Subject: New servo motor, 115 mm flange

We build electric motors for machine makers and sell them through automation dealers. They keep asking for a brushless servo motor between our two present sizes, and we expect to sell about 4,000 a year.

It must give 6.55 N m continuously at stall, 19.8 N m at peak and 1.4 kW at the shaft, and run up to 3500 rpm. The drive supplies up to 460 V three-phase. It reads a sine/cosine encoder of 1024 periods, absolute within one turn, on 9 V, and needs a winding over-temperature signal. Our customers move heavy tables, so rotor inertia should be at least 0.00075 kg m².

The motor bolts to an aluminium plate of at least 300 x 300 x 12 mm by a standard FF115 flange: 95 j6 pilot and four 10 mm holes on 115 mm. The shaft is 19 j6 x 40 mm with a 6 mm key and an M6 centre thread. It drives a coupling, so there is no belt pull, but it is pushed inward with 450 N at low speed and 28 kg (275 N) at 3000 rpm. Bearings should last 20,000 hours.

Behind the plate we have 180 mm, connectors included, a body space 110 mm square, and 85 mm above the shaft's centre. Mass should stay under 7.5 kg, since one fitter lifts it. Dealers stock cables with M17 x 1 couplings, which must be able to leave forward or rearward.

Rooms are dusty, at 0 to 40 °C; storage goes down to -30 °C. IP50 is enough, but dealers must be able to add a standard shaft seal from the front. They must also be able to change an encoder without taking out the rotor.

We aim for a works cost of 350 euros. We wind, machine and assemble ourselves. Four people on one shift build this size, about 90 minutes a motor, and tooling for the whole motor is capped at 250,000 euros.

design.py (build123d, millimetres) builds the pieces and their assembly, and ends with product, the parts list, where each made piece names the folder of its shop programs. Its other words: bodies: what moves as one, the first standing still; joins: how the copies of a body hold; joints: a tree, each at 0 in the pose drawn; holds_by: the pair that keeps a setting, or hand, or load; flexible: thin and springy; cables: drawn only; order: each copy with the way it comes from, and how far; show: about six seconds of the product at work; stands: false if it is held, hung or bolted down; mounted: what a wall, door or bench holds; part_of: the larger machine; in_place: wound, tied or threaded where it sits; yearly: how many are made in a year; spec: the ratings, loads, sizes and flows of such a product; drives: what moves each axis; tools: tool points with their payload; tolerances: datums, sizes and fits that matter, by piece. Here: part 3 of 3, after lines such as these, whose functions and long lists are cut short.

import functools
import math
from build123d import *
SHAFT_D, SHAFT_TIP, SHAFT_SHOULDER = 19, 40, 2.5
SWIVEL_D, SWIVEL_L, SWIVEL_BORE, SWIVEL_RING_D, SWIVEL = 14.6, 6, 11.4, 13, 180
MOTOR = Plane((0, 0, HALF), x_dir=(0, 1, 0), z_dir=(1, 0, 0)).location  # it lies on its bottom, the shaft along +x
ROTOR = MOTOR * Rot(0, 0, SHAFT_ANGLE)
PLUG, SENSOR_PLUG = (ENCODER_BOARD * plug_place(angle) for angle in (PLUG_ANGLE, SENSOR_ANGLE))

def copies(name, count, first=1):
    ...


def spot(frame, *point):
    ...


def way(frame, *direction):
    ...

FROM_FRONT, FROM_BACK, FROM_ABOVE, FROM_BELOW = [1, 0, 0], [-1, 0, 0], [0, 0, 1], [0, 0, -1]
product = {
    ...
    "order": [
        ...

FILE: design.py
        {"put": ["Lead grommet-1"], "from": FROM_BACK, "travel": 15},
        # against the magnets' pull the rotor is held by its end bell, and by a guide bar on the encoder's thread that slides in the rear end bell's hole
        {"put": ["@rotor"], "from": FROM_FRONT, "travel": 145},
        {"put": copies("Front screw", 8), "from": FROM_FRONT, "travel": 20},
        {"put": ["@encoder"], "from": FROM_BACK, "travel": 25},
        {"put": ["Encoder nut-1"], "from": FROM_BACK, "travel": 10},
        {"put": copies("Flexure screw", 2), "from": FROM_BACK, "travel": 12},
        {"put": ["Thermistor plug-1"], "from": way(SENSOR_PLUG, 1, 0, 0), "travel": 10},
        {"put": ["Encoder plug-1"], "from": way(PLUG, 1, 0, 0), "travel": 10},
        {"put": ["Cover gasket-1"], "from": FROM_BACK, "travel": 25},
        {"put": ["@cover"], "from": FROM_BACK, "travel": 30},
        {"put": copies("Cover screw", 4), "from": FROM_BACK, "travel": 25},
        {"put": ["Output key-1"], "from": way(ROTOR, 1, 0, 0), "travel": 10},
    ],
    "show": [
        {"move": {"shaft": 110}, "seconds": 0.7},
        {"move": {"shaft": 200}, "seconds": 0.7},
        {"move": {"shaft": 1280}, "seconds": 2.2, "steady": True},
        {"move": {"shaft": 0}, "seconds": 1.6},
        {"move": {"power swivel": SWIVEL, "feedback swivel": -SWIVEL}, "seconds": 1},
        {"move": {"power swivel": 0, "feedback swivel": 0}, "seconds": 0.8},
    ],
    "spec": {
        "grams": 6400,
        "volts": 460, "watts": 1400, "ip": 50,  # watts at the shaft; the IP number is that without the optional lip seal
        "mates": [["Front end bell-1", "PCD 115"], ["Shaft-1", "M6"]],
        "loads": [{"joint": "shaft", "newton_metres": 19.8}, {"on": "Shaft-1", "newtons": 450, "way": [-1, 0, 0], "at": spot(MOTOR, 0, 0, SHAFT_TIP)}],
    },
}
